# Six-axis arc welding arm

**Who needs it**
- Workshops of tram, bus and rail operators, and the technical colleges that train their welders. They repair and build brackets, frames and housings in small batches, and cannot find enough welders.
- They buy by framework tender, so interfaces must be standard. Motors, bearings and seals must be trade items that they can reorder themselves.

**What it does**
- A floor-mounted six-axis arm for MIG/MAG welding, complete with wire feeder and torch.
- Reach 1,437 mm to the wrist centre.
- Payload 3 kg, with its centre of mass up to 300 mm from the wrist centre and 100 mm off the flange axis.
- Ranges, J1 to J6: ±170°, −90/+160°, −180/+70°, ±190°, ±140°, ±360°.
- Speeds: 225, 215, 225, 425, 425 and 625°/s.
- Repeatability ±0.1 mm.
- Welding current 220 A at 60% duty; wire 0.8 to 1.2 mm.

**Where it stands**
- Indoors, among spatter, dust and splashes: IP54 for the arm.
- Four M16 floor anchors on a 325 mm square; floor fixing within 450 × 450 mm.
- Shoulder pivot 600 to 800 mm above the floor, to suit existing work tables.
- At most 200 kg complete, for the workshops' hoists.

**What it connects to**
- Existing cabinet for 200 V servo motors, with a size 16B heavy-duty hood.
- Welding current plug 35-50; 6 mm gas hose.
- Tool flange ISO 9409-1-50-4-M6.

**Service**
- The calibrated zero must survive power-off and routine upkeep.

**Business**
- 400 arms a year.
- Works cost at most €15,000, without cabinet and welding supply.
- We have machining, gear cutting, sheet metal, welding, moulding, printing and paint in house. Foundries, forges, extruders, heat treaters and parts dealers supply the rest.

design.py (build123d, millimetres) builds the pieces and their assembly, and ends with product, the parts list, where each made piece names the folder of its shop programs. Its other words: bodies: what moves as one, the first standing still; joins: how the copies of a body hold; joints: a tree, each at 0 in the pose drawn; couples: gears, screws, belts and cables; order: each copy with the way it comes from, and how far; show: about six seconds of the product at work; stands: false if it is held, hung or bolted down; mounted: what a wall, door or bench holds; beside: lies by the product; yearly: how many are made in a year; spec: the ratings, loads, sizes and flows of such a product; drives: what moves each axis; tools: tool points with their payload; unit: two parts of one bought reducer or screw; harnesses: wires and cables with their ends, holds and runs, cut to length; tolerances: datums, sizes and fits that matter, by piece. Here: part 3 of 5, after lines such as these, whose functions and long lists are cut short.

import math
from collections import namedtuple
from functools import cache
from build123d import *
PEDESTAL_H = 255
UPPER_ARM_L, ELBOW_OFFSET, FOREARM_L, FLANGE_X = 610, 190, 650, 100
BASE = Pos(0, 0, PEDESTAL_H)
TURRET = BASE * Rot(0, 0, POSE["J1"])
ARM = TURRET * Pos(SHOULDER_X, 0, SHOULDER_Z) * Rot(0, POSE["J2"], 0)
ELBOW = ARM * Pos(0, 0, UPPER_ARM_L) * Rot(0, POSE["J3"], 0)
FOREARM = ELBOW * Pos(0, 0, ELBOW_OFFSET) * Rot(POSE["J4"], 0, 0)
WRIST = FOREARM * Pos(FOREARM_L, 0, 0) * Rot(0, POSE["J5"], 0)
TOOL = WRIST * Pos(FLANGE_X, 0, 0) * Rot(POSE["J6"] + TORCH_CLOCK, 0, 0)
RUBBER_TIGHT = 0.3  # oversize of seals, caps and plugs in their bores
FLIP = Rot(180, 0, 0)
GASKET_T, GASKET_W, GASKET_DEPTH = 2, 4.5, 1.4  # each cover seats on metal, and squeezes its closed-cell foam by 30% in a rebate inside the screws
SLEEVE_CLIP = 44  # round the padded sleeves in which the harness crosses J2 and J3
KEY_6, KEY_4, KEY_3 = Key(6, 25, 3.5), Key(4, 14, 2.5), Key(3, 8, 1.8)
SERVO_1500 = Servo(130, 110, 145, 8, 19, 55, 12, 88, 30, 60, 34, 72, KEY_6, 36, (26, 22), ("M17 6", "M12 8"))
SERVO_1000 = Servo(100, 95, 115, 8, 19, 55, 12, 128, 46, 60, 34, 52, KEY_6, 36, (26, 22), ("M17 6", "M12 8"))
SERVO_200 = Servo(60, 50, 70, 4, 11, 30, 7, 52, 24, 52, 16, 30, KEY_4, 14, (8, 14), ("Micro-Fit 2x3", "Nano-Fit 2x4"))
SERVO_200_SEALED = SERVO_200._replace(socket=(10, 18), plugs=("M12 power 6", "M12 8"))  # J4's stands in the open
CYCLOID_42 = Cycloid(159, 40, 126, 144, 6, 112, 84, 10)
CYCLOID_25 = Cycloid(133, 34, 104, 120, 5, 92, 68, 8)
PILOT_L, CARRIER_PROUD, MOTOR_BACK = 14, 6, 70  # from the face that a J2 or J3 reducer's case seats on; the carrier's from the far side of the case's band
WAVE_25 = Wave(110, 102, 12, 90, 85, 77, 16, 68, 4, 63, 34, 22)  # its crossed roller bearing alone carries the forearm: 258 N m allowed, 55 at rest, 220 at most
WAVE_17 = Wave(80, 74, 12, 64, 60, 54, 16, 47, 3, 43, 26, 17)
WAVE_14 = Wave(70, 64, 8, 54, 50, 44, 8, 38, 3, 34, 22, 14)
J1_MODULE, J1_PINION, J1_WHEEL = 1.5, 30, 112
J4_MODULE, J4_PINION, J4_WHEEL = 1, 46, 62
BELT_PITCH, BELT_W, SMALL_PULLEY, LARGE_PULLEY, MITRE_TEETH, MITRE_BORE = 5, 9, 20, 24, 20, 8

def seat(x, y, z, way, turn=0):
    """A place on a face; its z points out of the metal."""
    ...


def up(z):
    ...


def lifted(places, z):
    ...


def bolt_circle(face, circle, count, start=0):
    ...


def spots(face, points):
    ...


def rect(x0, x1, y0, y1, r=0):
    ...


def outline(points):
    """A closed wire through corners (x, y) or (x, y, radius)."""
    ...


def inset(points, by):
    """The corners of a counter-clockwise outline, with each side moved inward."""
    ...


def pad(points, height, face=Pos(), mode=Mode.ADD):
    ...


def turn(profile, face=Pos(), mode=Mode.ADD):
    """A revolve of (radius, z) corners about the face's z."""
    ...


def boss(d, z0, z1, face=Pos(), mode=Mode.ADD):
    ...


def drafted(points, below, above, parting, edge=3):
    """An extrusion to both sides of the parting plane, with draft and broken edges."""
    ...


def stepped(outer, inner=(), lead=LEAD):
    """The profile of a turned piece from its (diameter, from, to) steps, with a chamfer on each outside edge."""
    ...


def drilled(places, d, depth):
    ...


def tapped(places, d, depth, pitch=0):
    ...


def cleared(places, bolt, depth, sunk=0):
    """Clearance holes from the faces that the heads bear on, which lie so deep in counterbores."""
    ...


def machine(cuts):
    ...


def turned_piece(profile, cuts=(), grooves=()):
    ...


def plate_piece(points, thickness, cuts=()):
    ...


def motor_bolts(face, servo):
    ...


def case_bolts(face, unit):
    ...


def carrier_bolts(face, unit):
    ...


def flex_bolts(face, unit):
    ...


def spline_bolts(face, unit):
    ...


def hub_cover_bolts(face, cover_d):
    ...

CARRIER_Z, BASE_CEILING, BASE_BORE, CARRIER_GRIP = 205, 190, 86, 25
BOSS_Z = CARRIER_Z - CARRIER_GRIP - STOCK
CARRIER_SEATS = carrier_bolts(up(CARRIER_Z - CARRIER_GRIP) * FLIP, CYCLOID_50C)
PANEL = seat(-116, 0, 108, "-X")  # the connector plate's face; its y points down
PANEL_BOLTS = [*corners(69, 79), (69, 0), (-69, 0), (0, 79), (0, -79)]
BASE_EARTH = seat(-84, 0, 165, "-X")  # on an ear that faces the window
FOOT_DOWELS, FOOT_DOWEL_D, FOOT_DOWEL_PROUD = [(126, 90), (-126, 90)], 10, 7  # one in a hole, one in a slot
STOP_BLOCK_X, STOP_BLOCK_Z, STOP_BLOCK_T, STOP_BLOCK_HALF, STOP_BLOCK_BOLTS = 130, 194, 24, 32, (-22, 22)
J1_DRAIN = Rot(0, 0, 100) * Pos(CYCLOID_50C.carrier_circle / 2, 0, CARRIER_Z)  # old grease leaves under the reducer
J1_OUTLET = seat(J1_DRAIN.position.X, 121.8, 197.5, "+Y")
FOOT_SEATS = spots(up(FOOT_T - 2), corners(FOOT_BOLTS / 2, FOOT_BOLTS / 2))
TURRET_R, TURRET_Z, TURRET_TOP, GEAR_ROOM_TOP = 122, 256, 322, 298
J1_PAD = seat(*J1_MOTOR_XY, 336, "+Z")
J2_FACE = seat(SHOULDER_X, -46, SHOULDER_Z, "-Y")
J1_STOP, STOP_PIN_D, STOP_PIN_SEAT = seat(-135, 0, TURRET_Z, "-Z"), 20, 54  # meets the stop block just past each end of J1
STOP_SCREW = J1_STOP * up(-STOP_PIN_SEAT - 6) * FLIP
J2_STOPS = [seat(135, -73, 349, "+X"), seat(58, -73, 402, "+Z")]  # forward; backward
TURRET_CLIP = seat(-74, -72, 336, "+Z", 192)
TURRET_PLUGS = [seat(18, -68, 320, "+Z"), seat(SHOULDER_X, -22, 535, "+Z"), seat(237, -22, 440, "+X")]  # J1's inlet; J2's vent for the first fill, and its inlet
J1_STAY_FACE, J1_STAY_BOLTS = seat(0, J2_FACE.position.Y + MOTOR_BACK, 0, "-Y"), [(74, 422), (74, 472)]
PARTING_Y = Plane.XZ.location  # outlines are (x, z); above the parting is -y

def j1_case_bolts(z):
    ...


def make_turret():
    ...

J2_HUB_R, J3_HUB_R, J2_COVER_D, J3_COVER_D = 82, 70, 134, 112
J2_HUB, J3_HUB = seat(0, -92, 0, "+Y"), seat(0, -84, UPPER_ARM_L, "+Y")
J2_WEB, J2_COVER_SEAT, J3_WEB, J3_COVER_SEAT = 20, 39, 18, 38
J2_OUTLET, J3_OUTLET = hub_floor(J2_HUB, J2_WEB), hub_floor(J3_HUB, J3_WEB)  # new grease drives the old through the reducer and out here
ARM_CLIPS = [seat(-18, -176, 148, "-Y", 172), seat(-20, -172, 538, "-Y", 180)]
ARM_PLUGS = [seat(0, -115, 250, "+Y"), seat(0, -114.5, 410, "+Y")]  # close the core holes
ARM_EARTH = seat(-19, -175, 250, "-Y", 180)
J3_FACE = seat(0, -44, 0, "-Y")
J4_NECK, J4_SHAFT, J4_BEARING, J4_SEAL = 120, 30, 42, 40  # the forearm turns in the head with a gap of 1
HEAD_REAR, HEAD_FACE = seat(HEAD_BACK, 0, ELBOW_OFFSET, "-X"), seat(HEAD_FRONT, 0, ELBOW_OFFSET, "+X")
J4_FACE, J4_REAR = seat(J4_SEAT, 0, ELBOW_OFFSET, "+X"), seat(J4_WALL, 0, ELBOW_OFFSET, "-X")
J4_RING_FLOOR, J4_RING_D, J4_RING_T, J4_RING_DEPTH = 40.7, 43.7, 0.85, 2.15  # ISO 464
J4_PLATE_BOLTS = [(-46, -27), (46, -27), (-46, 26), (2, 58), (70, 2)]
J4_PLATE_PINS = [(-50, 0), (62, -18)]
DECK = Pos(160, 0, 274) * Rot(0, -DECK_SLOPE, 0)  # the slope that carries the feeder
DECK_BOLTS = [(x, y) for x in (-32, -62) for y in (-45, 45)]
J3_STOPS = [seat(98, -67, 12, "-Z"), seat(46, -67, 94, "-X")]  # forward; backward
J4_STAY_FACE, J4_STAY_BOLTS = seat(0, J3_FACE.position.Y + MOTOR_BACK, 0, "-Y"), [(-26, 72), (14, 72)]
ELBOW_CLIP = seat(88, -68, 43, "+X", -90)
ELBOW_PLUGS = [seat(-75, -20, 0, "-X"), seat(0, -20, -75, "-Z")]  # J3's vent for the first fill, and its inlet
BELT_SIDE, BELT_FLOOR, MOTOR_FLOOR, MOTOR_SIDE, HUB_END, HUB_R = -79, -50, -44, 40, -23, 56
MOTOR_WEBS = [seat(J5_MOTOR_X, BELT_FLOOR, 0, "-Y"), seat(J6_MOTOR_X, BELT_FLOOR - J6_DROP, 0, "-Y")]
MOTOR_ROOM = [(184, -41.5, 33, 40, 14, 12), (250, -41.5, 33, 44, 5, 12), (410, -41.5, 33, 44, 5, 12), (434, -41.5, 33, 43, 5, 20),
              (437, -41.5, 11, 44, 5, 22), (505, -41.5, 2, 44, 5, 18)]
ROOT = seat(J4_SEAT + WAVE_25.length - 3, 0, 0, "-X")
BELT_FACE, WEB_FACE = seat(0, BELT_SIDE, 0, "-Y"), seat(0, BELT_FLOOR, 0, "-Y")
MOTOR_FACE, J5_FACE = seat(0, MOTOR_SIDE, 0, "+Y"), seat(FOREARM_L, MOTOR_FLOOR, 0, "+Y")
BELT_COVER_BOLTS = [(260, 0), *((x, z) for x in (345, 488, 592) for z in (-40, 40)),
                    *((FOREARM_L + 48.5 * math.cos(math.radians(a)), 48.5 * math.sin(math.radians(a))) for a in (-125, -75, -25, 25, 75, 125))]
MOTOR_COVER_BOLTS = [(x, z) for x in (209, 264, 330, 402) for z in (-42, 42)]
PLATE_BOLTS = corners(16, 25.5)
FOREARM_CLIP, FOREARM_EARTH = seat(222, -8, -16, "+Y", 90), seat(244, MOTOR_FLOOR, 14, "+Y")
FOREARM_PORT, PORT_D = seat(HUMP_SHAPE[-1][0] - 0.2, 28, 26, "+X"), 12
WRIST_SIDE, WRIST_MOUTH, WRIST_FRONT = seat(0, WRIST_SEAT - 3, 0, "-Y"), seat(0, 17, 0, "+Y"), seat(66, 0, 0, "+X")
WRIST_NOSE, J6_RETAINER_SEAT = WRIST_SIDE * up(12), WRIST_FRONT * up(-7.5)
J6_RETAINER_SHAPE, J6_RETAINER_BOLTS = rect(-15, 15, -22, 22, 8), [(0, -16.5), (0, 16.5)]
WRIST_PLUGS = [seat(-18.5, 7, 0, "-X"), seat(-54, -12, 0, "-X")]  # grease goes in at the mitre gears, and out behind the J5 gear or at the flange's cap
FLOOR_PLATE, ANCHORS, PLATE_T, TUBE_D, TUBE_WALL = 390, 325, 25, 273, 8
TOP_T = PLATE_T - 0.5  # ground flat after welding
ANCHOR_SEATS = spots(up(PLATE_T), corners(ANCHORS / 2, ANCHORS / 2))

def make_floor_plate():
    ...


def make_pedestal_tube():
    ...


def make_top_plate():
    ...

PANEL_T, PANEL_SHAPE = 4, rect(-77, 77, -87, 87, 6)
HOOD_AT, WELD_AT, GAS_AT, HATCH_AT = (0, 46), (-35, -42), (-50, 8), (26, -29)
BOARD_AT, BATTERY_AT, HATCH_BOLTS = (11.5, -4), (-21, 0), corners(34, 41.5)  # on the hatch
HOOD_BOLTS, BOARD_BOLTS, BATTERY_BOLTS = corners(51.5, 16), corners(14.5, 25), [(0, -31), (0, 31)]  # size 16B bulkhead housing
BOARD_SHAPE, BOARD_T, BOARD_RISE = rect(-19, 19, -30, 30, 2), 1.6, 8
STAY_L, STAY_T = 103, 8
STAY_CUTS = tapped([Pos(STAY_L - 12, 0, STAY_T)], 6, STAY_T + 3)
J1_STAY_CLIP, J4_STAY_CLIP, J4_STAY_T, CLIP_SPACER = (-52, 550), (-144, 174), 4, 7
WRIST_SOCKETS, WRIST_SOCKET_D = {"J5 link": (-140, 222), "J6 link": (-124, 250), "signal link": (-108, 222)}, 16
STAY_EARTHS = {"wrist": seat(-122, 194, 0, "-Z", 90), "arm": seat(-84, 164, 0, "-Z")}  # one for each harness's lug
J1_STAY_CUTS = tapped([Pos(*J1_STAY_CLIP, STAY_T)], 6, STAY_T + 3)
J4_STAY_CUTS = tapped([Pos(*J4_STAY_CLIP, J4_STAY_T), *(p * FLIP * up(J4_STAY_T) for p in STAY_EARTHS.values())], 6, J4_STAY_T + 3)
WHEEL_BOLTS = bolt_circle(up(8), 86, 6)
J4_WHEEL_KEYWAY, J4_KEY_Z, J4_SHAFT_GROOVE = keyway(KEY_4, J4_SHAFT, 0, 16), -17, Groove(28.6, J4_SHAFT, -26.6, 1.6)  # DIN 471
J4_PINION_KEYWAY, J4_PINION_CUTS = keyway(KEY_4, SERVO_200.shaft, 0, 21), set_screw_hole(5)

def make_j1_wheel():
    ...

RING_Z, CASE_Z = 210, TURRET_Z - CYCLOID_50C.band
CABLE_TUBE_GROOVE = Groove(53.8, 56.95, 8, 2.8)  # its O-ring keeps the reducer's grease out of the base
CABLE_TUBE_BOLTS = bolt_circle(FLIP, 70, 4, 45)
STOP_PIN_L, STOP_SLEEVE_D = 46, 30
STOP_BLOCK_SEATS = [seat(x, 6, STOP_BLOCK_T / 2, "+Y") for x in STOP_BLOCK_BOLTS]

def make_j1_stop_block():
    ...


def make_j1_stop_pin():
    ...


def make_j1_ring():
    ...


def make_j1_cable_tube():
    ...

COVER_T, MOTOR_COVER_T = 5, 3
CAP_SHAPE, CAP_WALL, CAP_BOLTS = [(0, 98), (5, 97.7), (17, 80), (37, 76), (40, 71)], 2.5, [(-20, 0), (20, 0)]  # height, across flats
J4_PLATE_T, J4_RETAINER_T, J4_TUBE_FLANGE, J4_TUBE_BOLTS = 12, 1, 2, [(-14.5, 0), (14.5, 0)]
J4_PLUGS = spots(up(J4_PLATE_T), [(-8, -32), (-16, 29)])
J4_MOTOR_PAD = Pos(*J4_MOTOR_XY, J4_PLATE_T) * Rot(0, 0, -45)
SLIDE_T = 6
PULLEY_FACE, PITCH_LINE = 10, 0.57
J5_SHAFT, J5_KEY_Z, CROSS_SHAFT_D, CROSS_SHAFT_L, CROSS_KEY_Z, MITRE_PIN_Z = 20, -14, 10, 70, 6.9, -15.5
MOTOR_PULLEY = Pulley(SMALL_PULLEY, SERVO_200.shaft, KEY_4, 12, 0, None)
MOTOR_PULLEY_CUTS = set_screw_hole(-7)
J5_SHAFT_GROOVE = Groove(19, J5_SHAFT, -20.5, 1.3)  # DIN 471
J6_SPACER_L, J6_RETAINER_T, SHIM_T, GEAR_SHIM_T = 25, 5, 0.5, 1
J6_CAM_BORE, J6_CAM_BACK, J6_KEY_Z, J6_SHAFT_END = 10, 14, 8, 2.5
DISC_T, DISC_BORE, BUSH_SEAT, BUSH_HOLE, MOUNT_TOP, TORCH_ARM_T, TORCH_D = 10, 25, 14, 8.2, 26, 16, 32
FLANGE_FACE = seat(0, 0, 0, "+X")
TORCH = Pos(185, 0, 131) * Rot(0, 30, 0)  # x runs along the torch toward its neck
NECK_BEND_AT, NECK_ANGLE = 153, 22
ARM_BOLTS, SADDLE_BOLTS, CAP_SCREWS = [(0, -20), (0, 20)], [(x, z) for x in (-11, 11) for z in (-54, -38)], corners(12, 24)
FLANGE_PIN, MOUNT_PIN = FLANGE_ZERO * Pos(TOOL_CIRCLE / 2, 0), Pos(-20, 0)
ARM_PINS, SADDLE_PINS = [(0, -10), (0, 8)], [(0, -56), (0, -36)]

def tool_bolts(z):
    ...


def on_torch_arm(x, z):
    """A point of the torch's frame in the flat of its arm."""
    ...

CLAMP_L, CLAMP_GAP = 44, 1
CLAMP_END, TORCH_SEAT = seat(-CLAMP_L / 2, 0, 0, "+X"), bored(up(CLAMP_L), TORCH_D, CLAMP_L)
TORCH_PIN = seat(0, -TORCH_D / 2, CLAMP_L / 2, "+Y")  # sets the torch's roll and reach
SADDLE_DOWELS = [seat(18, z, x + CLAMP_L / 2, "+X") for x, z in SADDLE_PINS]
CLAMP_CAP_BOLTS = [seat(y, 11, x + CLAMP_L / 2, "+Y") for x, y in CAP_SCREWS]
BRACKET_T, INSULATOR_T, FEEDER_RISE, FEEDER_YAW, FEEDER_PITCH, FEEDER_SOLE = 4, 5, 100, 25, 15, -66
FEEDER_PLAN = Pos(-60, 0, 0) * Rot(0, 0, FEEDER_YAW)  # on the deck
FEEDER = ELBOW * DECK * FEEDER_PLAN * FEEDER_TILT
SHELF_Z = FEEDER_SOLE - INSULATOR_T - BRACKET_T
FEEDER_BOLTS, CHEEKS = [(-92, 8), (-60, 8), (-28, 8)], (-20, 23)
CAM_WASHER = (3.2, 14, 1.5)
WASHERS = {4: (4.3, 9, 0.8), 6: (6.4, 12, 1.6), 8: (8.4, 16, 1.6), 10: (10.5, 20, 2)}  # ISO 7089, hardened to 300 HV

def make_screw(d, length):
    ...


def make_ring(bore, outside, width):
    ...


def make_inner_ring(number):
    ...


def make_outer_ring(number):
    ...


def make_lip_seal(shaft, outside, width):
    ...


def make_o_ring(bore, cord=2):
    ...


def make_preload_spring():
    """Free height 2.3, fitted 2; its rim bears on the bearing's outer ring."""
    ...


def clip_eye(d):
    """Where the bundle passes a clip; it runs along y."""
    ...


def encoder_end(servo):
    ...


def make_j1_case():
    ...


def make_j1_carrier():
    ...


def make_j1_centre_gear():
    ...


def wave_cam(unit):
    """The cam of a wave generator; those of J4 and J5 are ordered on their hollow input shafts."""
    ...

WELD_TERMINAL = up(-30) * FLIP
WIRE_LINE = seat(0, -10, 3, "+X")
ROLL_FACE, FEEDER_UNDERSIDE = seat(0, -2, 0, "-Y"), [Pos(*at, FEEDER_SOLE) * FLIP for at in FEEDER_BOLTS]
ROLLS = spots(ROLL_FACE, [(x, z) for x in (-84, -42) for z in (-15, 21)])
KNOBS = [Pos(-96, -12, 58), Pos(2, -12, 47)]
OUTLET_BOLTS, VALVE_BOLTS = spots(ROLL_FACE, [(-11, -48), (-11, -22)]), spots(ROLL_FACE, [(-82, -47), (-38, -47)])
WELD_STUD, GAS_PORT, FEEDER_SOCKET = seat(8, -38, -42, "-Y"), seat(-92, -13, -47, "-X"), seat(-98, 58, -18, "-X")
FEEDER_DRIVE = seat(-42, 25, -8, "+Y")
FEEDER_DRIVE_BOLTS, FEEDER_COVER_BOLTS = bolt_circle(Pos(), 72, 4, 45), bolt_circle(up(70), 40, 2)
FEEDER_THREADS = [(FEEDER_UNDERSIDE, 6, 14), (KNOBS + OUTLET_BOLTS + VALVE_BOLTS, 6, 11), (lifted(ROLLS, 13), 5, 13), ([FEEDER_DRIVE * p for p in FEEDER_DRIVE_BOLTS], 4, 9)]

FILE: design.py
def make_feeder_frame():
    with BuildPart() as frame:
        pad([(-104, FEEDER_SOLE), (0, FEEDER_SOLE), (0, 24), (12, 28, 3), (12, 47, 4), (-30, 72, 14), (-78, 66, 14), (-118, 38, 10), (-112, -30, 10)], -27, ROLL_FACE)
        pad([(-114, 24, 3), (-106, 24, 3), (-98, 41, 3), (-66, 41, 3), (-66, 58, 5), (-108, 58, 5)], 22, ROLL_FACE)  # pressure levers
        pad([(-60, 41, 3), (-28, 41, 3), (-16, 26, 3), (11, 29, 3), (11, 47, 1), (-12, 47, 3), (-30, 62, 6), (-60, 62, 5)], 22, ROLL_FACE)
        for x0, x1 in ((-122, -104), (-65, -61), (-22, 0)):
            pad(rect(x0, x1, -6, 12, 1), 17, ROLL_FACE)  # wire guides
        for at in ROLLS:
            boss(12, 0, 13, at)
        boss(2, -125, 1, WIRE_LINE, Mode.SUBTRACT)
        machine([cut for places, d, depth in FEEDER_THREADS for cut in tapped(places, d, depth)])
    return frame.part


def make_feed_roll():
    return turned_piece([(6, 0), (17.8, 0), (17.8, 7), (17, 8), (17.8, 9), (17.8, 16), (12, 16), (12, 18), (2.75, 18), (2.75, 14), (6, 14)])


def make_pressure_knob():
    with BuildPart() as knob:
        turn([(0, -9), (3, -9), (3, 0), (7, 0), (8, 8), (10, 12), (13, 42, 2), (0, 42)])
        machine(drilled(bolt_circle(up(42), 28, 6), 6, 24))
    return knob.part


def make_feeder_outlet():
    with BuildPart() as outlet:
        turn(rect(1, 20, 0.2, 22), WIRE_LINE)
        pad(rect(-20, 20, -56, -10, 3), 22, ROLL_FACE)
        boss(20, -15, 0, WELD_STUD)
        boss(14, 8, 22, WIRE_LINE, Mode.SUBTRACT)
        machine(cleared(lifted(OUTLET_BOLTS, 22), 6, 22) + tapped([WELD_STUD], 8, 17))
    return outlet.part


def make_feeder_cover():
    with BuildPart() as cover:
        shape = [(-92, -58, 6), (40, -62, 6), (82, -28, 6), (82, 0, 6), (38, 42, 6), (-60, 52, 6), (-92, 30, 6)]
        drafted(shape, -74.5, 0, Pos(0, 25.5, 0) * PARTING_Y, 4)
        boss(20, -9, 0, FEEDER_SOCKET)
        pad(inset(shape, 5), -70, Pos(0, 25, 0) * PARTING_Y, Mode.SUBTRACT)
        machine(cleared([FEEDER_DRIVE * p for p in lifted(FEEDER_COVER_BOLTS, 5)], 4, 5))
    return cover.part


def make_feeder_motor():
    return turned_piece(stepped([(82, 0, 5), (62, 5, 70)], lead=1), cleared(lifted(FEEDER_DRIVE_BOLTS, 5), 4, 5) + tapped(FEEDER_COVER_BOLTS, 4, 9))


def make_gas_valve():
    with BuildPart() as valve:
        pad(rect(-92, -30, -58, -36, 4), 22, ROLL_FACE)
        boss(20, 22, 28, ROLL_FACE * Pos(-60, -47))
        machine(cleared(lifted(VALVE_BOLTS, 22), 6, 22))
    return valve.part


# ---------------------------------------------------------------- torch: z runs toward the wire tip
NECK_R = 90
TORCH_SLEEVE, BOOT_L = 32, 50
PLUG_BOOT, HANDLE_BOOT = up(40) * Rot(20, -25, 0), up(-130) * FLIP * Rot(-4, -14, 0)  # the rubber boots follow the cable
NECK_END = up(NECK_BEND_AT) * Rot(NECK_ANGLE, 0, 0)


def make_torch_plug():
    with BuildPart() as plug:
        turn([(1, 8), (7, 8), (7, 22), (26, 22, 2), (26, 46), (24, 48), (1, 48)])
        turn([(2, -10), (24, -10, 8), (23, 36), (TORCH_SLEEVE / 2 + 2.5, BOOT_L), (2, BOOT_L)], PLUG_BOOT)
    return plug.part


def make_torch_handle():
    with BuildPart() as handle:
        turn([(2, -138), (22, -138), (24.5, -135), (25, -70), (22, -68), (22, -64), (26, -62), (26, -46), (2, -46)])
        turn([(2.5, -4), (22.5, -4), (TORCH_SLEEVE / 2 + 2.5, BOOT_L), (2.5, BOOT_L)], HANDLE_BOOT)
        drafted(rect(-14, 14, -20, 20, 5), 0, 28, seat(0, 18, -102, "+Y"), 3)  # inching switch
    return handle.part


def make_shock_sensor():
    return turned_piece(stepped([(42, -46, -38), (48, -38, -CLAMP_L / 2), (TORCH_D, -CLAMP_L / 2, 40), (37, 40, 48), (34, 48, 72), (26, 72, 80)], [(4, -46, 80)], 1),
                        drilled([seat(0, -TORCH_D / 2, 0, "-Y")], 6.02, 7))


def make_torch_neck():
    run = NECK_R * math.tan(math.radians(NECK_ANGLE / 2))
    with BuildPart() as neck:
        with BuildLine() as path:
            Line((0, 0, 80), (0, 0, NECK_BEND_AT - run))
            TangentArc((0, 0, NECK_BEND_AT - run), (NECK_END * up(run)).position, tangent=(0, 0, 1))
            Line((NECK_END * up(run)).position, (NECK_END * up(44)).position)
        with BuildSketch(Plane.XY.offset(80)):
            Circle(9.5)
            Circle(4, mode=Mode.SUBTRACT)
        sweep(path=path.wire())
    return neck.part


def make_gas_nozzle():
    return turned_piece([(7, 44), (10.5, 44), (10.5, 76), (8.5, 92), (7, 92), (9, 76), (9, 52), (7, 52)])


def make_gas_diffuser():
    return turned_piece(stepped([(14, 44, 52), (11, 52, 68)], [(5, 44, 68)], 0), drilled([seat(6, 0, 58, "+X"), seat(0, 6, 62, "+Y")], 2, 12))


def make_contact_tip():
    return turned_piece([(0.6, 64), (2.5, 64), (2.5, 68), (4, 68), (4, 86), (2, 91), (0.6, 91)])


# ---------------------------------------------------------------- the sample workpiece and its stand
STAND_H = 350

WORK_SHAPE = [(STAND_H, [(342, -490), (500, -488), (520, -400), (470, -330), (322, -400)]), (435, [(300, -540), (535, -520), (603, -400), (500, -300), (236, -400)]),
              (505, [(297, -556), (524, -520), (588, -400), (490, -290), (186, -400)]), (600, [(315, -588), (504, -520), (565, -400), (480, -290), (179, -400)])]
WORK_TOP, WORK_TOP_SHAPE = Pos(370, -440, 893) * Rot(10, -11, 0), [(-46, -108), (54, -84), (114, 38), (60, 116), (-106, 38)]


def make_work_stand():
    return plate_piece(rect(236, 531, -455, -350, 3), STAND_H)


def make_workpiece():
    with BuildPart() as work:
        add(Solid.make_loft([*(up(z) * outline(points) for z, points in WORK_SHAPE), WORK_TOP * outline(WORK_TOP_SHAPE)], ruled=True))
        pad([(x, y, 10) for x, y in inset(WORK_TOP_SHAPE, -7)], 16, WORK_TOP * up(-2))
        machine(drilled(spots(WORK_TOP * up(14), inset(WORK_TOP_SHAPE, 16)), 14, 12))
        turn(rect(16, 25, -50, 0), seat(465, -570, 556, "-Y"))
        turn(rect(14, 24, -30, 30), Pos(560, -400, 688) * Rot(0, -16, 0))
        pad([(-520, 536), (-450, 536), (-450, 668), (-520, 668, 12)], 12, seat(244, 0, 0, "+X"))
        pad(rect(0, 80, -24, 24, 20), 16, Pos(574, -400, 418) * Rot(0, -22, 0))
        boss(22, -1, 17, Pos(574, -400, 418) * Rot(0, -22, 0) * Pos(56, 0), Mode.SUBTRACT)
    return work.part


# ================================================================ where each copy stands, on which body, and when it goes in
PLACES, BODIES, JOINS, CLIPS = {}, {"base": []}, [], {}
LOCK = " with thread lock"


def point(place, x=0, y=0, z=0):
    return [round(v, 4) for v in (place * Pos(x, y, z)).position]


def heading(place, x=0, y=0, z=1):
    return [round(v, 7) for v in ((place * Pos(x, y, z)).position - place.position).normalized()]


def stand(piece, body, *places):
    """Notes copies of a piece, and gives their names."""
    known = PLACES.setdefault(piece, [])
    names = [f"{piece}-{len(known) + k + 1}" for k in range(len(places))]
    known += places
    BODIES.setdefault(body, []).extend(names)
    return names


def step(names, face, travel):
    """These copies come in against the face's z."""
    return {"put": names, "from": heading(face), "travel": travel}


def put(piece, body, place, travel=60, face=None):
    return step(stand(piece, body, place), face or place, travel)


def joined(one, other, how):
    JOINS.extend([name, other, how] for name in one["put"])
    return one


def screws(size, body, frame, seats, coating=""):
    places = [frame * p for p in seats]
    return step(stand(f"Screw {size}{coating}", body, *places), places[0], int(size.split("x")[1]) + 14)


def locked(size, body, frame, seats):
    """Screws that spin, hold a setting, reach into a grease room, or clamp too little metal to keep their preload go in with thread lock."""
    return screws(size, body, frame, seats, LOCK)


def washed(size, body, frame, seats, coating=""):
    """Hardened washers, and the screws on them."""
    d = int(size[1:].split("x")[0])
    washers = step(stand(f"Washer M{d}", body, *(frame * p for p in seats)), frame * seats[0], 30)
    return [washers, screws(size, body, frame, lifted(seats, WASHERS[d][2]), coating)]


def set_screw(body, frame, hole):
    return put("Set screw M4x5" + LOCK, body, frame * hole.at, 14)


def keyed(key, shaft, z, body, frame):
    return put(f"Key {key.size}x{key.size}x{key.length}", body, frame * seat(shaft / 2 - key.sunk, 0, z, "+X"), 12)


def dowels(size, body, copy, places, sunk):
    return joined(step(stand(f"Dowel {size}", body, *lifted(places, -sunk)), places[0], 25), copy, "press")


def group(name, steps, face, travel):
    return [{"group": name, "steps": steps}, step([f"@{name}"], face, travel)]


def bearing(number, place, shaft, housing, travel=40, face=None, floats=False):
    """shaft and housing: (copy, body). An outer ring that floats slides in its seat."""
    # Shoulders and retainers locate the rings; their fits are a few microns tight, and mostly drawn at nominal size
    rings = [*stand(f"Bearing {number} inner ring", shaft[1], place), *stand(f"Bearing {number} outer ring", housing[1], place)]
    JOINS.extend([[rings[0], shaft[0], "press"]] + ([] if floats else [[rings[1], housing[0], "press"]]))
    return step(rings, face or place, travel)


def motor(kind, servo, axis, body, place):
    parts = [name for part in ("stator", "brake", "encoder") for name in stand(f"Motor {kind} {part}", body, place)]
    return [step([*parts, *stand(f"Motor {kind} rotor", f"{axis} rotor", place)], place * FLIP, 60), keyed(servo.key, servo.shaft, servo.key_z, f"{axis} rotor", place)]


def capped_motor(kind, servo, axis, body, place):
    cap = place * encoder_end(servo) * up(-servo.encoder)
    return [*motor(kind, servo, axis, body, place), put("Encoder cap", body, cap), screws("M4x12", body, cap, spots(up(CAP_SHAPE[-1][0]), CAP_BOLTS))]


def clip(name, d, body, place, screw="M6x12"):
    one = put(f"Harness clip {d}", body, place, 30)
    CLIPS[name] = {"by": one["put"][0], "at": point(place * clip_eye(d)), "along": heading(place, 0, 1, 0), "after": one["put"][0]}
    return [one, locked(screw, body, place, [up(2.5)])]


def stay_clip(name, d, body, place):
    return [put("Clip spacer", body, place, 20), *clip(name, d, body, place * up(CLIP_SPACER) * Rot(0, 0, -90), "M6x16")]


def earth_screw(body, place):
    """It clamps the earth wire's lug and a serrated washer that bites through the paint."""
    return put("Earth screw", body, place * up(2), 30)


def gasket(piece, body, face, copy):
    """Its adhesive back keeps it in the rebate while the cover is off."""
    return joined(put(piece, body, face * up(-GASKET_DEPTH), 20), copy, "glue")


def grommet(piece, body, place, copy, *moves):
    """moves: its way in, from its place outward, in its own frame."""
    path = [[round(v, 4) for v in (place * Pos(*move)).position - place.position] for move in moves]
    return joined({"put": stand(piece, body, place), "path": path}, copy, "press")


def grease_plugs(body, frame, seats):
    return [put("Grease plug", body, frame * p, 16) for p in seats]


def cycloid_drive(axis, unit, face, housing, hub, kind, servo, place, case_screw):
    """Seal, reducer and motor of J2 or J3; housing is (copy, body), hub the upper arm's seat."""
    copy, body = housing
    reducer = [step([*stand(f"{axis} reducer case", body, face), *stand(f"{axis} reducer carrier", "upper arm", ARM * hub * up(unit.band + CARRIER_PROUD) * FLIP)], face, 60),
               put(f"O ring {unit.pilot}", body, face * up(-6) * FLIP, 20), put("O ring 34", "upper arm", ARM * hub * up(0.8) * FLIP, 20)]
    drive = [*capped_motor(kind, servo, axis, body, place), put(f"{axis} reducer input gear", f"{axis} rotor", place),
             put("Seal washer", f"{axis} rotor", place * up(100)), locked("M6x60", f"{axis} rotor", place, [up(101)])]
    return [joined(put("Lip seal 32", body, face * up(-43) * FLIP), copy, "press"), *group(f"{axis} reducer", reducer, face, 40),
            screws(case_screw, body, face, case_bolts(up(unit.band - 7), unit)),
            *group(f"{axis} motor", drive, place * FLIP, 130), screws("M8x25", body, place, motor_bolts(up(-servo.flange) * FLIP, servo))]


def wave_gear(axis, unit, gear, spline, flexspline, *generator):
    """The gear with an O-ring in each mounting face; spline: (body, place); flexspline: its body; generator: its place, if it goes in with the gear."""
    parts = [*stand(f"{axis} circular spline", *spline), *stand(f"{axis} flexspline", flexspline, gear), *stand(f"{axis} wave generator", f"{axis} input", *generator)]
    return [step(parts, gear, 60), put(f"O ring {unit.inner_seal}", spline[0], gear * up(0.4) * FLIP, 45),
            put(f"O ring {unit.outer_seal}", flexspline, gear * up(unit.length - 0.4), 30)]


def pinned_mitre(body, shaft, place):
    return [put("Mitre gear", body, place, 30), joined(put("Spring pin", body, place * seat(-7, 0, MITRE_PIN_Z, "+X"), 20), shaft, "press")]


def belt_motor(axis, plate, place):
    """A wrist motor with its slide and pulley; the slide's screws come from the belt side, through wide holes."""
    slide, wheel, web = plate * up(SLIDE_T) * FLIP, place * up(6 + MOTOR_PULLEY.hub), spots(up(SLIDE_T + MOTOR_FLOOR - BELT_FLOOR), PLATE_BOLTS)
    steps = [*motor("200 W", SERVO_200, axis, "forearm", place), put("Motor slide", "forearm", slide, face=place),
             screws("M4x12", "forearm", place, motor_bolts(up(-SERVO_200.flange) * FLIP, SERVO_200)),
             put("Motor pulley", f"{axis} rotor", wheel), set_screw(f"{axis} rotor", wheel, *MOTOR_PULLEY_CUTS)]
    return [*group(f"{axis} motor", steps, slide, 150), step(stand("Slide washer", "forearm", *(plate * p for p in web)), plate, 40), locked("M4x12", "forearm", plate, lifted(web, 1.6))]


def in_mesh(wheel, teeth, pinion, pinion_teeth):
    """Turns a wheel's place until its gaps face the pinion's teeth."""
    bearing_of = lambda a, b: math.degrees(math.atan2(*tuple((a.inverse() * b).position)[1::-1]))
    same_way = Plane(wheel).z_dir.dot(Plane(pinion).z_dir)
    return wheel * Rot(0, 0, bearing_of(wheel, pinion) + (180 + same_way * (bearing_of(pinion, wheel) * pinion_teeth % 360)) / teeth)


# The motors' sockets lie on their own +x side.
J1_MOTOR = TURRET * J1_PAD * Rot(0, 0, 180) * FLIP
J2_MOTOR = TURRET * J2_FACE * up(-MOTOR_BACK) * Rot(0, 0, -90)
J3_MOTOR = ELBOW * J3_FACE * up(-MOTOR_BACK) * Rot(0, 0, 90)
J4_PLATE = ELBOW * HEAD_REAR
J4_MOTOR = J4_PLATE * J4_MOTOR_PAD * FLIP
J5_SLIDE, J6_SLIDE = (FOREARM * web * up(BELT_FLOOR - MOTOR_FLOOR - SLIDE_T) for web in MOTOR_WEBS)
J5_MOTOR, J6_MOTOR = J5_SLIDE * Rot(0, 0, -90), J6_SLIDE * Rot(0, 0, 90)
PLATE_IN, PLATE_OUT = BASE * PANEL, BASE * PANEL * up(PANEL_T)
HATCH = PLATE_OUT * Pos(*HATCH_AT)
BOARD = HATCH * Pos(*BOARD_AT, -BOARD_RISE) * FLIP
BATTERY = HATCH * Pos(*BATTERY_AT) * FLIP
STAY = BASE * seat(PANEL.position.X, 17 + STAY_T, 84, "-Y")
J1_STAY, J4_STAY = TURRET * J1_STAY_FACE * up(-STAY_T), ELBOW * J4_STAY_FACE * up(-J4_STAY_T)
WRIST_SOCKET_PLACES = {name: J4_STAY * Pos(*at) * FLIP for name, at in WRIST_SOCKETS.items()}
BASE_CLIP = STAY * STAY_CUTS[0].at * Rot(0, 0, 180)
J4_GEAR, J5_GEAR = ELBOW * J4_FACE, WRIST * seat(0, MOTOR_FLOOR, 0, "+Y")
J6_GEAR = WRIST * WRIST_FRONT * up(WAVE_14.length - 2) * FLIP
HALF_TOOTH = Rot(0, 0, 180 / MITRE_TEETH)
CROSS_SHAFT, J6_MITRE = WRIST * seat(0, 0, 0, "+Y"), WRIST * seat(0, 0, 0, "-X") * HALF_TOOTH
J1_INPUT, J4_INPUT = in_mesh(TURRET, J1_WHEEL, J1_MOTOR, J1_PINION), in_mesh(J4_GEAR, J4_WHEEL, J4_MOTOR, J4_PINION) * Rot(0, 0, 180)
FLANGE, TORCH_BODY = TOOL * FLANGE_FACE, TOOL * TORCH * FLANGE_FACE
SHELF = FEEDER * up(SHELF_Z)

# ---------------------------------------------------------------- pedestal, base and J1
weldment = [put("Floor plate", "base", Pos()), joined(put("Pedestal tube", "base", up(PLATE_T)), "Floor plate-1", "weld"),  # MAG fillets all round
            joined(put("Top plate", "base", up(PEDESTAL_H - TOP_T)), "Pedestal tube-1", "weld")]
pedestal = [*group("pedestal", weldment, Pos(), 100), dowels("10x20", "base", "Top plate-1", spots(BASE, FOOT_DOWELS), 20 - FOOT_DOWEL_PROUD),
            step(stand("Floor anchor", "base", *ANCHOR_SEATS), Pos(), 90)]  # the anchors go 125 further into the concrete
J1_TUBE = BASE * up(CARRIER_Z - 5)
j1_tube = [put("J1 cable tube", "base", J1_TUBE), put("O ring 57", "base", J1_TUBE * up(CABLE_TUBE_GROOVE.z + CABLE_TUBE_GROOVE.width / 2), 130)]
j1_stop = [put("J1 stop pin", "turret", TURRET * J1_STOP), joined(put("J1 stop buffer", "turret", TURRET * J1_STOP, 60), "J1 stop pin-1", "press")]
STOP_BLOCK = BASE * seat(STOP_BLOCK_X - STOP_BLOCK_T / 2, 0, STOP_BLOCK_Z, "+X")
fitted_base = [put("Base", "base", BASE), put("J1 stop block", "base", STOP_BLOCK, 40, BASE), locked("M8x20", "base", STOP_BLOCK, STOP_BLOCK_SEATS),
               *grease_plugs("base", BASE, [J1_OUTLET]), put("O ring 12", "base", BASE * J1_DRAIN * up(-0.75), 20)]
j1_input = [  # both bearings are pressed onto the gear at the bench; their outer rings slide into their seats, and the spring keeps the lower one on its shoulder
    put("J1 reducer centre gear", "J1 input", J1_INPUT),
    bearing("6812", BASE * up(246), ("J1 reducer centre gear-1", "J1 input"), ("J1 reducer carrier-1", "base"), 30, FLIP, floats=True),
    put("J1 wheel", "J1 input", J1_INPUT * up(280)), locked("M5x16", "J1 input", J1_INPUT * up(280), WHEEL_BOLTS),
    bearing("6812", TURRET * up(GEAR_ROOM_TOP), ("J1 reducer centre gear-1", "J1 input"), ("Turret-1", "turret"), 30, floats=True)]
j1_reducer = [
    step([*stand("J1 reducer case", "turret", TURRET), *stand("J1 reducer carrier", "base", BASE)], BASE, 80),
    *group("J1 centre gear", j1_input, BASE, 60), put("O ring 182", "turret", TURRET * up(260)),
    *group("J1 cable tube", j1_tube, FLIP, 130), screws("M4x12", "base", J1_TUBE, CABLE_TUBE_BOLTS)]
j1_axis = [
    put("Turret", "turret", TURRET), put("Preload spring", "turret", TURRET * up(GEAR_ROOM_TOP + 10), 70, FLIP),
    *group("J1 reducer", j1_reducer, FLIP, 90), joined(put("Lip seal 52", "turret", TURRET * up(TURRET_TOP - 8), 30), "Turret-1", "press"),
    put("J1 ring", "turret", TURRET * up(RING_Z), 70, FLIP), screws("M8x55", "turret", TURRET, j1_case_bolts(RING_Z + 10)),
    *group("J1 stop", j1_stop, FLIP, 50), locked("M8x20", "turret", TURRET, [STOP_SCREW]),
    *group("fitted base", fitted_base, FLIP, 40), *washed("M10x45", "base", BASE, CARRIER_SEATS, LOCK)]
WELD_SOCKET = PLATE_OUT * Pos(*WELD_AT)
connector_plate = [
    put("Connector plate", "base", PLATE_IN), joined(put("Harness stay", "base", STAY, 30, PLATE_IN * FLIP), "Connector plate-1", "weld"),
    put("Arm socket", "base", PLATE_OUT * Pos(*HOOD_AT)), screws("M4x8", "base", PLATE_OUT, spots(Pos(*HOOD_AT, 4), HOOD_BOLTS)),
    put("Weld socket", "base", WELD_SOCKET), put("Weld socket nut", "base", PLATE_IN * Pos(*WELD_AT) * FLIP, 30),
    screws("M8x16", "base", WELD_SOCKET, [WELD_TERMINAL * up(2)]),  # holds the lug of the welding leads
    put("Gas inlet", "base", PLATE_OUT * Pos(*GAS_AT)), put("Gas inlet nut", "base", PLATE_IN * Pos(*GAS_AT) * FLIP, 30), *clip("base", 30, "base", BASE_CLIP, "M6x10")]
hatch = [
    put("Battery hatch", "base", HATCH), step(stand("Board spacer", "base", *spots(BOARD * up(-BOARD_RISE), BOARD_BOLTS)), BOARD, 20), put("Battery board", "base", BOARD, 120),
    screws("M3x6", "base", BOARD, spots(up(BOARD_T), BOARD_BOLTS)), put("Battery pack", "base", BATTERY, 120),
    screws("M3x6", "base", BATTERY, spots(up(2.5), BATTERY_BOLTS))]
j1_motor = [*capped_motor("1 kW", SERVO_1000, "J1", "turret", J1_MOTOR), put("J1 pinion", "J1 rotor", J1_MOTOR * up(18)),
            put("Pinion washer", "J1 rotor", J1_MOTOR * up(56)), locked("M6x16", "J1 rotor", J1_MOTOR, [up(58)])]
base = [*group("J1 axis", j1_axis, BASE, 60), *({"put": stand("Screw M16x35", "base", BASE * p), "path": [[0, 0, 50], [p.position.X, p.position.Y, 0]]} for p in FOOT_SEATS),
        put("O ring 95", "turret", J1_MOTOR * up(3.75) * FLIP, 20),
        *group("J1 motor", j1_motor, BASE, 90), screws("M8x25", "turret", J1_MOTOR, motor_bolts(up(-SERVO_1000.flange) * FLIP, SERVO_1000))]

# ---------------------------------------------------------------- J2, upper arm, J3 and elbow
J2_COVER, J3_COVER = ARM * J2_HUB * up(-J2_COVER_SEAT) * FLIP, ARM * J3_HUB * up(-J3_COVER_SEAT) * FLIP
shoulder = [
    *(put("Stop buffer", "turret", TURRET * p, 20) for p in J2_STOPS), *grease_plugs("turret", TURRET, TURRET_PLUGS),
    put("J1 stay", "turret", J1_STAY, 16, J1_STAY * FLIP), screws("M6x20", "turret", J1_STAY, [Pos(*at) * FLIP for at in J1_STAY_BOLTS]),
    *cycloid_drive("J2", CYCLOID_42, TURRET * J2_FACE, ("Turret-1", "turret"), J2_HUB, "1.5 kW", SERVO_1500, J2_MOTOR, "M6x45"),
    put("Upper arm", "upper arm", ARM, 60, J2_COVER), *washed("M10x35", "upper arm", ARM, carrier_bolts(J2_OUTLET, CYCLOID_42)), *grease_plugs("upper arm", ARM, [J2_OUTLET]),
    put("J2 hub cover", "upper arm", J2_COVER), locked("M5x10", "upper arm", J2_COVER, hub_cover_bolts(up(2), J2_COVER_D)),
    *(joined(put("Core plug", "upper arm", ARM * p * up(-4.5), 20), "Upper arm-1", "press") for p in ARM_PLUGS)]  # driven in with sealant, 0.3 oversize
elbow_drive = [put("Elbow", "elbow", ELBOW), dowels("4x16", "elbow", "Elbow-1", spots(J4_PLATE, J4_PLATE_PINS), 8),
               *(put("Stop buffer", "elbow", ELBOW * p, 20) for p in J3_STOPS), *grease_plugs("elbow", ELBOW, ELBOW_PLUGS),
               *cycloid_drive("J3", CYCLOID_25, ELBOW * J3_FACE, ("Elbow-1", "elbow"), J3_HUB, "1 kW", SERVO_1000, J3_MOTOR, "M5x40")]
elbow = [*group("elbow", elbow_drive, ARM * J3_HUB, 60), *washed("M8x35", "upper arm", ARM, carrier_bolts(J3_OUTLET, CYCLOID_25)), *grease_plugs("upper arm", ARM, [J3_OUTLET]),
         put("J3 hub cover", "upper arm", J3_COVER), locked("M5x10", "upper arm", J3_COVER, hub_cover_bolts(up(2), J3_COVER_D))]

# ---------------------------------------------------------------- wrist
CROSS_SHAFT_END = CROSS_SHAFT * up(-9 - CROSS_SHAFT_L)
cross_shaft = [  # each gear shim fills the room between the pinned gear and its bearing's inner ring
    put("J6 cross shaft", "J6 cross shaft", CROSS_SHAFT_END), put("Gear shim", "J6 cross shaft", CROSS_SHAFT * up(-20 - GEAR_SHIM_T), 30),
    *pinned_mitre("J6 cross shaft", "J6 cross shaft-1", CROSS_SHAFT)]
J6_SHAFT, J6_SEATS = J6_GEAR * HALF_TOOTH, (("J6 input shaft-1", "J6 input"), ("Wrist body-1", "wrist"))
j6_input = [  # the inner shim is chosen for the mitre gears' backlash, then the outer one for 0.05 of end float
    put("J6 input shaft", "J6 input", J6_SHAFT), keyed(KEY_3, J6_CAM_BORE, J6_KEY_Z, "J6 input", J6_SHAFT),
    bearing("6901", J6_GEAR * up(28), *J6_SEATS, 60), put("J6 spacer", "wrist", J6_GEAR * up(34)), bearing("6901", J6_GEAR * up(34 + J6_SPACER_L), *J6_SEATS),
    put("Shim", "wrist", J6_GEAR * up(40 + J6_SPACER_L)), put("Gear shim", "J6 input", J6_GEAR * up(40 + J6_SPACER_L), 30), *pinned_mitre("J6 input", "J6 input shaft-1", J6_MITRE)]
J5_HOUSING = FOREARM * seat(FOREARM_L, BELT_FLOOR - 4, 0, "+Y")
j5_gear = [  # bearings and seal are pressed at the bench, where the shaft's other end can stand on the anvil
    *wave_gear("J5", WAVE_17, J5_GEAR, ("forearm", FOREARM * J5_FACE), "wrist", J5_GEAR),
    bearing("6803", J5_GEAR * up(16.5) * FLIP, ("J5 wave generator-1", "J5 input"), ("Wrist body-1", "wrist"), 40, J5_GEAR, floats=True),
    bearing("6804", J5_HOUSING * up(1.5), ("J5 wave generator-1", "J5 input"), ("J5 input housing-1", "forearm"), 40, J5_GEAR * FLIP, floats=True),
    *(joined(put(piece, "J5 input", J5_GEAR * up(z) * FLIP, 30), "J5 wave generator-1", "press") for piece, z in (("Needle bearing", -8), ("Lip seal 10", -18.5)))]
CROSS_BEARING, CAM_FACE = CROSS_SHAFT * up(-26), J6_GEAR * up(wave_cam(WAVE_14)[1]) * FLIP
pinned_flange = [put("Tool flange", "flange", FLANGE), dowels("6x12", "flange", "Tool flange-1", [FLANGE * FLANGE_PIN], 7)]
wrist = [
    put("Wrist body", "wrist", WRIST), *grease_plugs("wrist", WRIST, WRIST_PLUGS),
    bearing("6800", CROSS_BEARING, ("J6 cross shaft-1", "J6 cross shaft"), ("Wrist body-1", "wrist"), 60), joined(put("Snap ring 19", "wrist", CROSS_BEARING * up(5), 50), "Wrist body-1", "snap"),
    *group("cross shaft", cross_shaft, CROSS_SHAFT, 110), joined(put("Circlip 10", "J6 cross shaft", CROSS_BEARING * FLIP, 60), "J6 cross shaft-1", "snap"),
    *group("J6 input shaft", j6_input, FLANGE, 70), put("Shim", "wrist", J6_GEAR * up(28 - SHIM_T), 40, FLANGE),
    put("J6 retainer", "wrist", WRIST * J6_RETAINER_SEAT), locked("M3x8", "wrist", WRIST * J6_RETAINER_SEAT, spots(up(1.8), J6_RETAINER_BOLTS)),
    *group("J6 gear", wave_gear("J6", WAVE_14, J6_GEAR, ("flange", FLANGE * up(-14) * FLIP), "wrist"), FLANGE, 40),
    screws("M3x20", "wrist", J6_GEAR, flex_bolts(up(WAVE_14.length - WAVE_14.ring) * FLIP, WAVE_14)),
    put("J6 wave generator", "J6 input", J6_SHAFT, 30, FLANGE), put("Cam washer", "J6 input", CAM_FACE, 20), locked("M3x8", "J6 input", CAM_FACE, [up(CAM_WASHER[2])]),
    joined(put("Sealing cap 26", "wrist", WRIST * WRIST_MOUTH * up(-4), 20), "Wrist body-1", "press"),
    *group("pinned flange", pinned_flange, FLANGE, 60), screws("M3x16", "flange", FLANGE, spline_bolts(up(-6), WAVE_14)),
    joined(put("Sealing cap 19", "flange", FLANGE * up(-11), 20), "Tool flange-1", "press"),
    put("J5 preload spring", "wrist", J5_GEAR * up(16.5), 50, J5_GEAR * FLIP), *group("J5 gear", j5_gear, J5_GEAR * FLIP, 70),
    screws("M3x22", "wrist", J5_GEAR, flex_bolts(up(WAVE_17.length - WAVE_17.ring) * FLIP, WAVE_17))]

# ---------------------------------------------------------------- forearm and J4
BELT_WAY = FOREARM * BELT_FACE
J5_WHEEL, J6_WHEEL = CROSS_SHAFT * up(-65.5), CROSS_SHAFT * up(-77.6)
J4_BACK = ELBOW * J4_REAR
j4_gear = [  # both bearings are pressed on at the bench; the 6806NR gets its snap ring once it has passed through the elbow's wall
    *wave_gear("J4", WAVE_25, J4_GEAR, ("elbow", J4_GEAR), "forearm", J4_INPUT),
    bearing("6806", FOREARM * ROOT * up(-10), ("J4 wave generator-1", "J4 input"), ("Forearm-1", "forearm"), 40, J4_GEAR, floats=True),
    bearing("6806NR", J4_BACK * up(-7), ("J4 wave generator-1", "J4 input"), ("Elbow-1", "elbow"), 50, floats=True)]
j5_cartridge = [put("J5 input housing", "forearm", J5_HOUSING), put("O ring 39", "forearm", J5_HOUSING * up(4.4), 20)]
forearm = [
    put("Forearm", "forearm", FOREARM), *group("wrist", wrist, CROSS_SHAFT, 70), *group("J5 cartridge", j5_cartridge, BELT_WAY, 50),
    screws("M3x16", "forearm", J5_HOUSING, spline_bolts(up(2) * FLIP, WAVE_17)),
    keyed(KEY_3, J5_SHAFT, J5_KEY_Z, "J5 input", J5_GEAR), put("J5 pulley", "J5 input", J5_WHEEL, 40, BELT_WAY),
    joined(put("Circlip 20", "J5 input", J5_GEAR * up(J5_SHAFT_GROOVE.z + 0.1), 25, BELT_WAY), "J5 wave generator-1", "snap"),
    joined(put("Blanking plug", "forearm", FOREARM * FOREARM_PORT, 20), "Forearm-1", "press"),
    joined(put("Lip seal 30", "forearm", FOREARM * ROOT * up(-11.5) * FLIP, 30, FOREARM * ROOT), "Forearm-1", "press"),
    *group("J4 gear", j4_gear, FOREARM * ROOT, 40),
    screws("M4x30", "forearm", J4_GEAR, flex_bolts(up(WAVE_25.length - WAVE_25.ring) * FLIP, WAVE_25))]
J4_PINION_AT, J4_TUBE = J4_MOTOR * up(5), J4_PLATE * up(J4_PLATE_T + J4_TUBE_FLANGE)
j4_motor = [*motor("200 W sealed", SERVO_200_SEALED, "J4", "elbow", J4_MOTOR), put("J4 pinion", "J4 rotor", J4_PINION_AT), set_screw("J4 rotor", J4_PINION_AT, *J4_PINION_CUTS)]
j4_plate = [put("J4 motor plate", "elbow", J4_PLATE), joined(put("Lip seal 30", "elbow", J4_PLATE * up(0.5), 20, J4_GEAR), "J4 motor plate-1", "press"),
            *grease_plugs("elbow", J4_PLATE, J4_PLUGS)]
WRIST_SOCKET_COPIES = {name: stand("Wrist socket" if name == "signal link" else "Wrist power socket", "elbow", place)[0] for name, place in WRIST_SOCKET_PLACES.items()}
j4_stay = [put("J4 stay", "elbow", J4_STAY), step(list(WRIST_SOCKET_COPIES.values()), J4_STAY * FLIP, 40),
           step(stand("Wrist socket nut", "elbow", *(p * up(-J4_STAY_T) * FLIP for p in WRIST_SOCKET_PLACES.values())), J4_STAY, 30)]
j4_axis = [
    *group("forearm", forearm, J4_GEAR, 100), joined(put("Snap ring 42", "elbow", J4_BACK * up(-J4_RING_DEPTH), 50), "Bearing 6806NR outer ring-1", "snap"),
    put("J4 retainer", "elbow", J4_BACK), locked("M4x16", "elbow", J4_BACK, spline_bolts(up(J4_RETAINER_T), WAVE_25)),  # retainer and heads are bedded on flange sealant
    {"put": keyed(KEY_4, J4_SHAFT, J4_KEY_Z, "J4 input", J4_INPUT)["put"], "path": [[8 * v for v in heading(J4_INPUT, 1, 0, 0)], [50 * v for v in heading(J4_PLATE)]]},
    put("J4 wheel", "J4 input", J4_INPUT * up(-25), 40, J4_PLATE),
    joined(put("Circlip 30", "J4 input", J4_INPUT * up(J4_SHAFT_GROOVE.z + 0.1), 25, J4_PLATE), "J4 wave generator-1", "snap"),
    *group("J4 plate", j4_plate, J4_PLATE, 30), screws("M5x20", "elbow", J4_PLATE, spots(up(J4_PLATE_T), J4_PLATE_BOLTS)),  # plate and motor are bedded on flange sealant
    put("J4 cable tube", "elbow", J4_TUBE * FLIP, 105, J4_PLATE), locked("M3x6", "elbow", J4_TUBE, spots(Pos(), J4_TUBE_BOLTS)),
    *group("J4 motor", j4_motor, J4_PLATE, 40), locked("M4x16", "elbow", J4_PLATE, motor_bolts(J4_MOTOR_PAD * up(SERVO_200.flange), SERVO_200)),
    *group("J4 stay", j4_stay, J4_STAY * FLIP, 30), locked("M6x16", "elbow", J4_STAY, [Pos(*at) * FLIP for at in J4_STAY_BOLTS])]
wrist_drives = [  # the wrist harness is in by now; each motor is plugged in before it is lowered into the forearm
    grommet("J4 grommet", "forearm", FOREARM * seat(MOTOR_ROOM[0][0], 0, 0, "+X"), "Forearm-1", (0, 0, 8), (14.5, 0, 0), (0, 0, 26), (70, 0, 0)),
    earth_screw("elbow", J4_STAY * STAY_EARTHS["wrist"]), earth_screw("forearm", FOREARM * FOREARM_EARTH),
    *clip("forearm", 12, "forearm", FOREARM * FOREARM_CLIP), *stay_clip("J4 stay", 12, "elbow", J4_STAY * J4_STAY_CUTS[0].at),
    *belt_motor("J6", J6_SLIDE, J6_MOTOR), *belt_motor("J5", J5_SLIDE, J5_MOTOR),
    {"put": stand("J5 belt", "forearm", FOREARM * seat(0, -56.2, 0, "-Y")), "in_place": "wound"},  # both belts are endless, and are slipped on with the slide loose
    joined(put("Circlip 10", "J6 cross shaft", J6_WHEEL * up(PULLEY_FACE), 25, BELT_WAY), "J6 cross shaft-1", "snap"),
    keyed(KEY_3, CROSS_SHAFT_D, CROSS_KEY_Z, "J6 cross shaft", CROSS_SHAFT_END), put("J6 pulley", "J6 cross shaft", J6_WHEEL, 40, BELT_WAY),
    joined(put("Circlip 10", "J6 cross shaft", J6_WHEEL, 25, BELT_WAY), "J6 cross shaft-1", "snap"),
    {"put": stand("J6 belt", "forearm", FOREARM * seat(0, -68.2, 0, "-Y")), "in_place": "wound"},
    gasket("Belt gasket", "forearm", BELT_WAY, "Forearm-1"), gasket("Motor gasket", "forearm", FOREARM * MOTOR_FACE, "Forearm-1"),
    put("Belt cover", "forearm", BELT_WAY), locked("M4x10", "forearm", BELT_WAY, spots(up(2), BELT_COVER_BOLTS)),
    put("Motor cover", "forearm", FOREARM * MOTOR_FACE), locked("M4x10", "forearm", FOREARM * MOTOR_FACE, spots(up(MOTOR_COVER_T), MOTOR_COVER_BOLTS))]

# ---------------------------------------------------------------- feeder and torch
bracket = [put("Bracket foot", "elbow", ELBOW * DECK),
           *(joined(put("Bracket cheek", "elbow", ELBOW * DECK * FEEDER_PLAN * seat(0, y, 0, "-Y"), 30, ELBOW * DECK), "Bracket foot-1", "weld") for y in CHEEKS),
           joined(joined(put("Bracket shelf", "elbow", SHELF), "Bracket cheek-1", "weld"), "Bracket cheek-2", "weld")]
SHELF_BUSHES, FEEDER_MOTOR = lifted(FEEDER_UNDERSIDE, INSULATOR_T + BRACKET_T), FEEDER * FEEDER_DRIVE
wire_drive = [
    put("Feeder frame", "elbow", FEEDER), step(stand("Feed roll", "elbow", *(FEEDER * p for p in ROLLS)), FEEDER * ROLL_FACE, 40), screws("M5x16", "elbow", FEEDER, lifted(ROLLS, 18)),
    step(stand("Pressure knob", "elbow", *(FEEDER * p for p in KNOBS)), FEEDER, 30),
    *(put(piece, "elbow", FEEDER, 60, FEEDER * ROLL_FACE) for piece in ("Feeder outlet", "Gas valve")), screws("M6x30", "elbow", FEEDER, lifted(OUTLET_BOLTS + VALVE_BOLTS, 22)),
    put("Feeder motor", "elbow", FEEDER_MOTOR), screws("M4x12", "elbow", FEEDER_MOTOR, lifted(FEEDER_DRIVE_BOLTS, 5))]
on_bracket = [*group("feeder bracket", bracket, ELBOW * DECK, 60), put("Feeder insulator", "elbow", SHELF * up(BRACKET_T)), *group("wire drive", wire_drive, FEEDER, 60),
              step(stand("Insulating bush", "elbow", *(FEEDER * p for p in SHELF_BUSHES)), FEEDER * FLIP, 70), *washed("M6x25", "elbow", FEEDER, lifted(SHELF_BUSHES, 2), LOCK)]
feeder = [*group("feeder", on_bracket, ELBOW * DECK, 60), locked("M6x12", "elbow", ELBOW * DECK, spots(up(BRACKET_T), DECK_BOLTS)),
          put("Feeder cover", "elbow", FEEDER, 90, FEEDER_MOTOR), screws("M4x12", "elbow", FEEDER_MOTOR, lifted(FEEDER_COVER_BOLTS, 5))]
dressing = [  # the arm harness is drawn in through the base's open window; then its lugs are screwed down, the plate is shut, and the clips are closed round it
    grommet("J1 grommet", "base", BASE * seat(0, 0, BOSS_Z, "-Z"), "Base-1", (0, 0, 40), (-180, 0, 0)),
    earth_screw("base", BASE * BASE_EARTH), earth_screw("elbow", J4_STAY * STAY_EARTHS["arm"]), gasket("Plate gasket", "base", PLATE_IN, "Base-1"),
    *group("connector plate", connector_plate, PLATE_OUT, 170), screws("M4x12", "base", PLATE_OUT, spots(Pos(), PANEL_BOLTS)),
    *stay_clip("J1 stay", 30, "turret", J1_STAY * J1_STAY_CUTS[0].at), *clip("turret", SLEEVE_CLIP, "turret", TURRET * TURRET_CLIP),
    *clip("arm foot", SLEEVE_CLIP, "upper arm", ARM * ARM_CLIPS[0]), earth_screw("upper arm", ARM * ARM_EARTH), *clip("arm head", SLEEVE_CLIP, "upper arm", ARM * ARM_CLIPS[1]),
    *clip("elbow", SLEEVE_CLIP, "elbow", ELBOW * ELBOW_CLIP), screws("M8x16", "elbow", FEEDER, [WELD_STUD * up(2)])]
TORCH_ARM, CLAMP = TOOL * seat(0, TORCH_ARM_T / 2, 0, "-Y"), TOOL * TORCH * CLAMP_END
holder = [put("Torch mount", "flange", FLANGE), dowels("4x16", "flange", "Torch mount-1", [FLANGE * MOUNT_PIN * up(DISC_T) * FLIP], 11),
          dowels("4x16", "flange", "Torch mount-1", spots(FLANGE * up(MOUNT_TOP), ARM_PINS), 8),
          step(stand("Insulating bush", "flange", *(FLANGE * p for p in tool_bolts(BUSH_SEAT))), FLANGE, 20),
          put("Torch arm", "flange", TORCH_ARM, 30, FLANGE), locked("M6x20", "flange", FLANGE, [Pos(*at, 17) * FLIP for at in ARM_BOLTS])]
saddle = [put("Clamp saddle", "flange", CLAMP), dowels("4x16", "flange", "Clamp saddle-1", [CLAMP * p for p in SADDLE_DOWELS], 10),
          dowels("6x12", "flange", "Clamp saddle-1", [CLAMP * TORCH_PIN], 7)]
torch_parts = [*stand("Torch handle", "flange", TORCH_BODY), *stand("Shock sensor", "flange", TORCH_BODY), *stand("Torch neck", "flange", TORCH_BODY),
               *(name for piece in ("Gas diffuser", "Contact tip", "Gas nozzle") for name in stand(piece, "flange", TORCH_BODY * NECK_END))]
torch = [
    put("Insulating disc", "flange", FLANGE, 40),
    *group("torch holder", holder, FLANGE, 40), *washed("M6x25", "flange", FLANGE, tool_bolts(BUSH_SEAT + 2), LOCK),
    joined(step(stand("Insulating cap", "flange", *(FLANGE * p for p in tool_bolts(BUSH_SEAT + 2 + WASHERS[6][2]))), FLANGE, 20), "Torch mount-1", "press"),
    *group("saddle", saddle, TORCH_ARM * FLIP, 60), screws("M4x20", "flange", TORCH_ARM, spots(up(10), [on_torch_arm(*at) for at in SADDLE_BOLTS])),
    step(torch_parts, TOOL * TORCH, 50), joined(put("Clamp cap", "flange", CLAMP, 40, TOOL * TORCH), "Shock sensor-1", "clamp"),
    screws("M5x20", "flange", CLAMP, CLAMP_CAP_BOLTS),
    joined(put("Torch plug", "elbow", FEEDER * WIRE_LINE, 30), "Feeder outlet-1", "press")]  # pushed in and held by its threaded collar

ORDER = [
    *pedestal, *base, *shoulder, *elbow, *j4_axis, *wrist_drives, *feeder, *dressing, *torch,
    gasket("Hatch gasket", "base", HATCH, "Connector plate-1"), *group("battery hatch", hatch, HATCH, 50), *washed("M4x8", "base", HATCH, spots(up(PANEL_T), HATCH_BOLTS)),
    joined(put("Arm plug", "base", PLATE_OUT * Pos(*HOOD_AT), 30), "Arm socket-1", "snap"),  # two levers swing over the hood and lock it
    joined(put("Weld plug", "base", WELD_SOCKET, 30), "Weld socket-1", "press"),  # pushed in and locked by a half turn
    put("Work stand", "base", Pos(), 300, seat(0, 0, 0, "+X")), joined(put("Workpiece", "base", Pos(), 100, Rot(0, 0, 60) * seat(0, 0, 0, "+X")), "Work stand-1", "rests")]


def copies(piece, shape):
    return [place * shape for place in PLACES[piece]]


if __name__ == "__main__":
    assembly = Compound(children=[
        *copies("Floor plate", make_floor_plate()),  # Floor plate
        *copies("Pedestal tube", make_pedestal_tube()),  # Pedestal tube
        *copies("Top plate", make_top_plate()),  # Top plate
        *copies("Floor anchor", make_screw(16, PLATE_T)),  # Floor anchor
        *copies("J1 cable tube", make_j1_cable_tube()),  # J1 cable tube
        *copies("O ring 57", make_o_ring(53.4)),  # O ring 57
        *copies("J1 stop pin", make_j1_stop_pin()),  # J1 stop pin
        *copies("J1 stop buffer", make_ring(STOP_PIN_D - RUBBER_TIGHT, STOP_SLEEVE_D, STOP_PIN_L)),  # J1 stop buffer
        *copies("J1 stop block", make_j1_stop_block()),  # J1 stop block
        *copies("J1 reducer case", make_j1_case()),  # J1 reducer case
        *copies("J1 reducer carrier", make_j1_carrier()),  # J1 reducer carrier
        *copies("Bearing 6812 inner ring", make_inner_ring("6812")),  # Bearing 6812 inner ring
        *copies("Bearing 6812 outer ring", make_outer_ring("6812")),  # Bearing 6812 outer ring
        *copies("J1 reducer centre gear", make_j1_centre_gear()),  # J1 reducer centre gear
        *copies("J1 wheel", make_j1_wheel()),  # J1 wheel
        *copies("O ring 182", make_o_ring(178.4)),  # O ring 182
        *copies("O ring 12", make_o_ring(8)),  # O ring 12
        *copies("O ring 95", make_o_ring(91)),  # O ring 95
        *copies("Preload spring", make_preload_spring()),  # Preload spring
        *copies("Turret", make_turret()),  # Turret
        *copies("Lip seal 52", make_lip_seal(52, 68, 8)),  # Lip seal 52
        *copies("J1 ring", make_j1_ring()),  # J1 ring
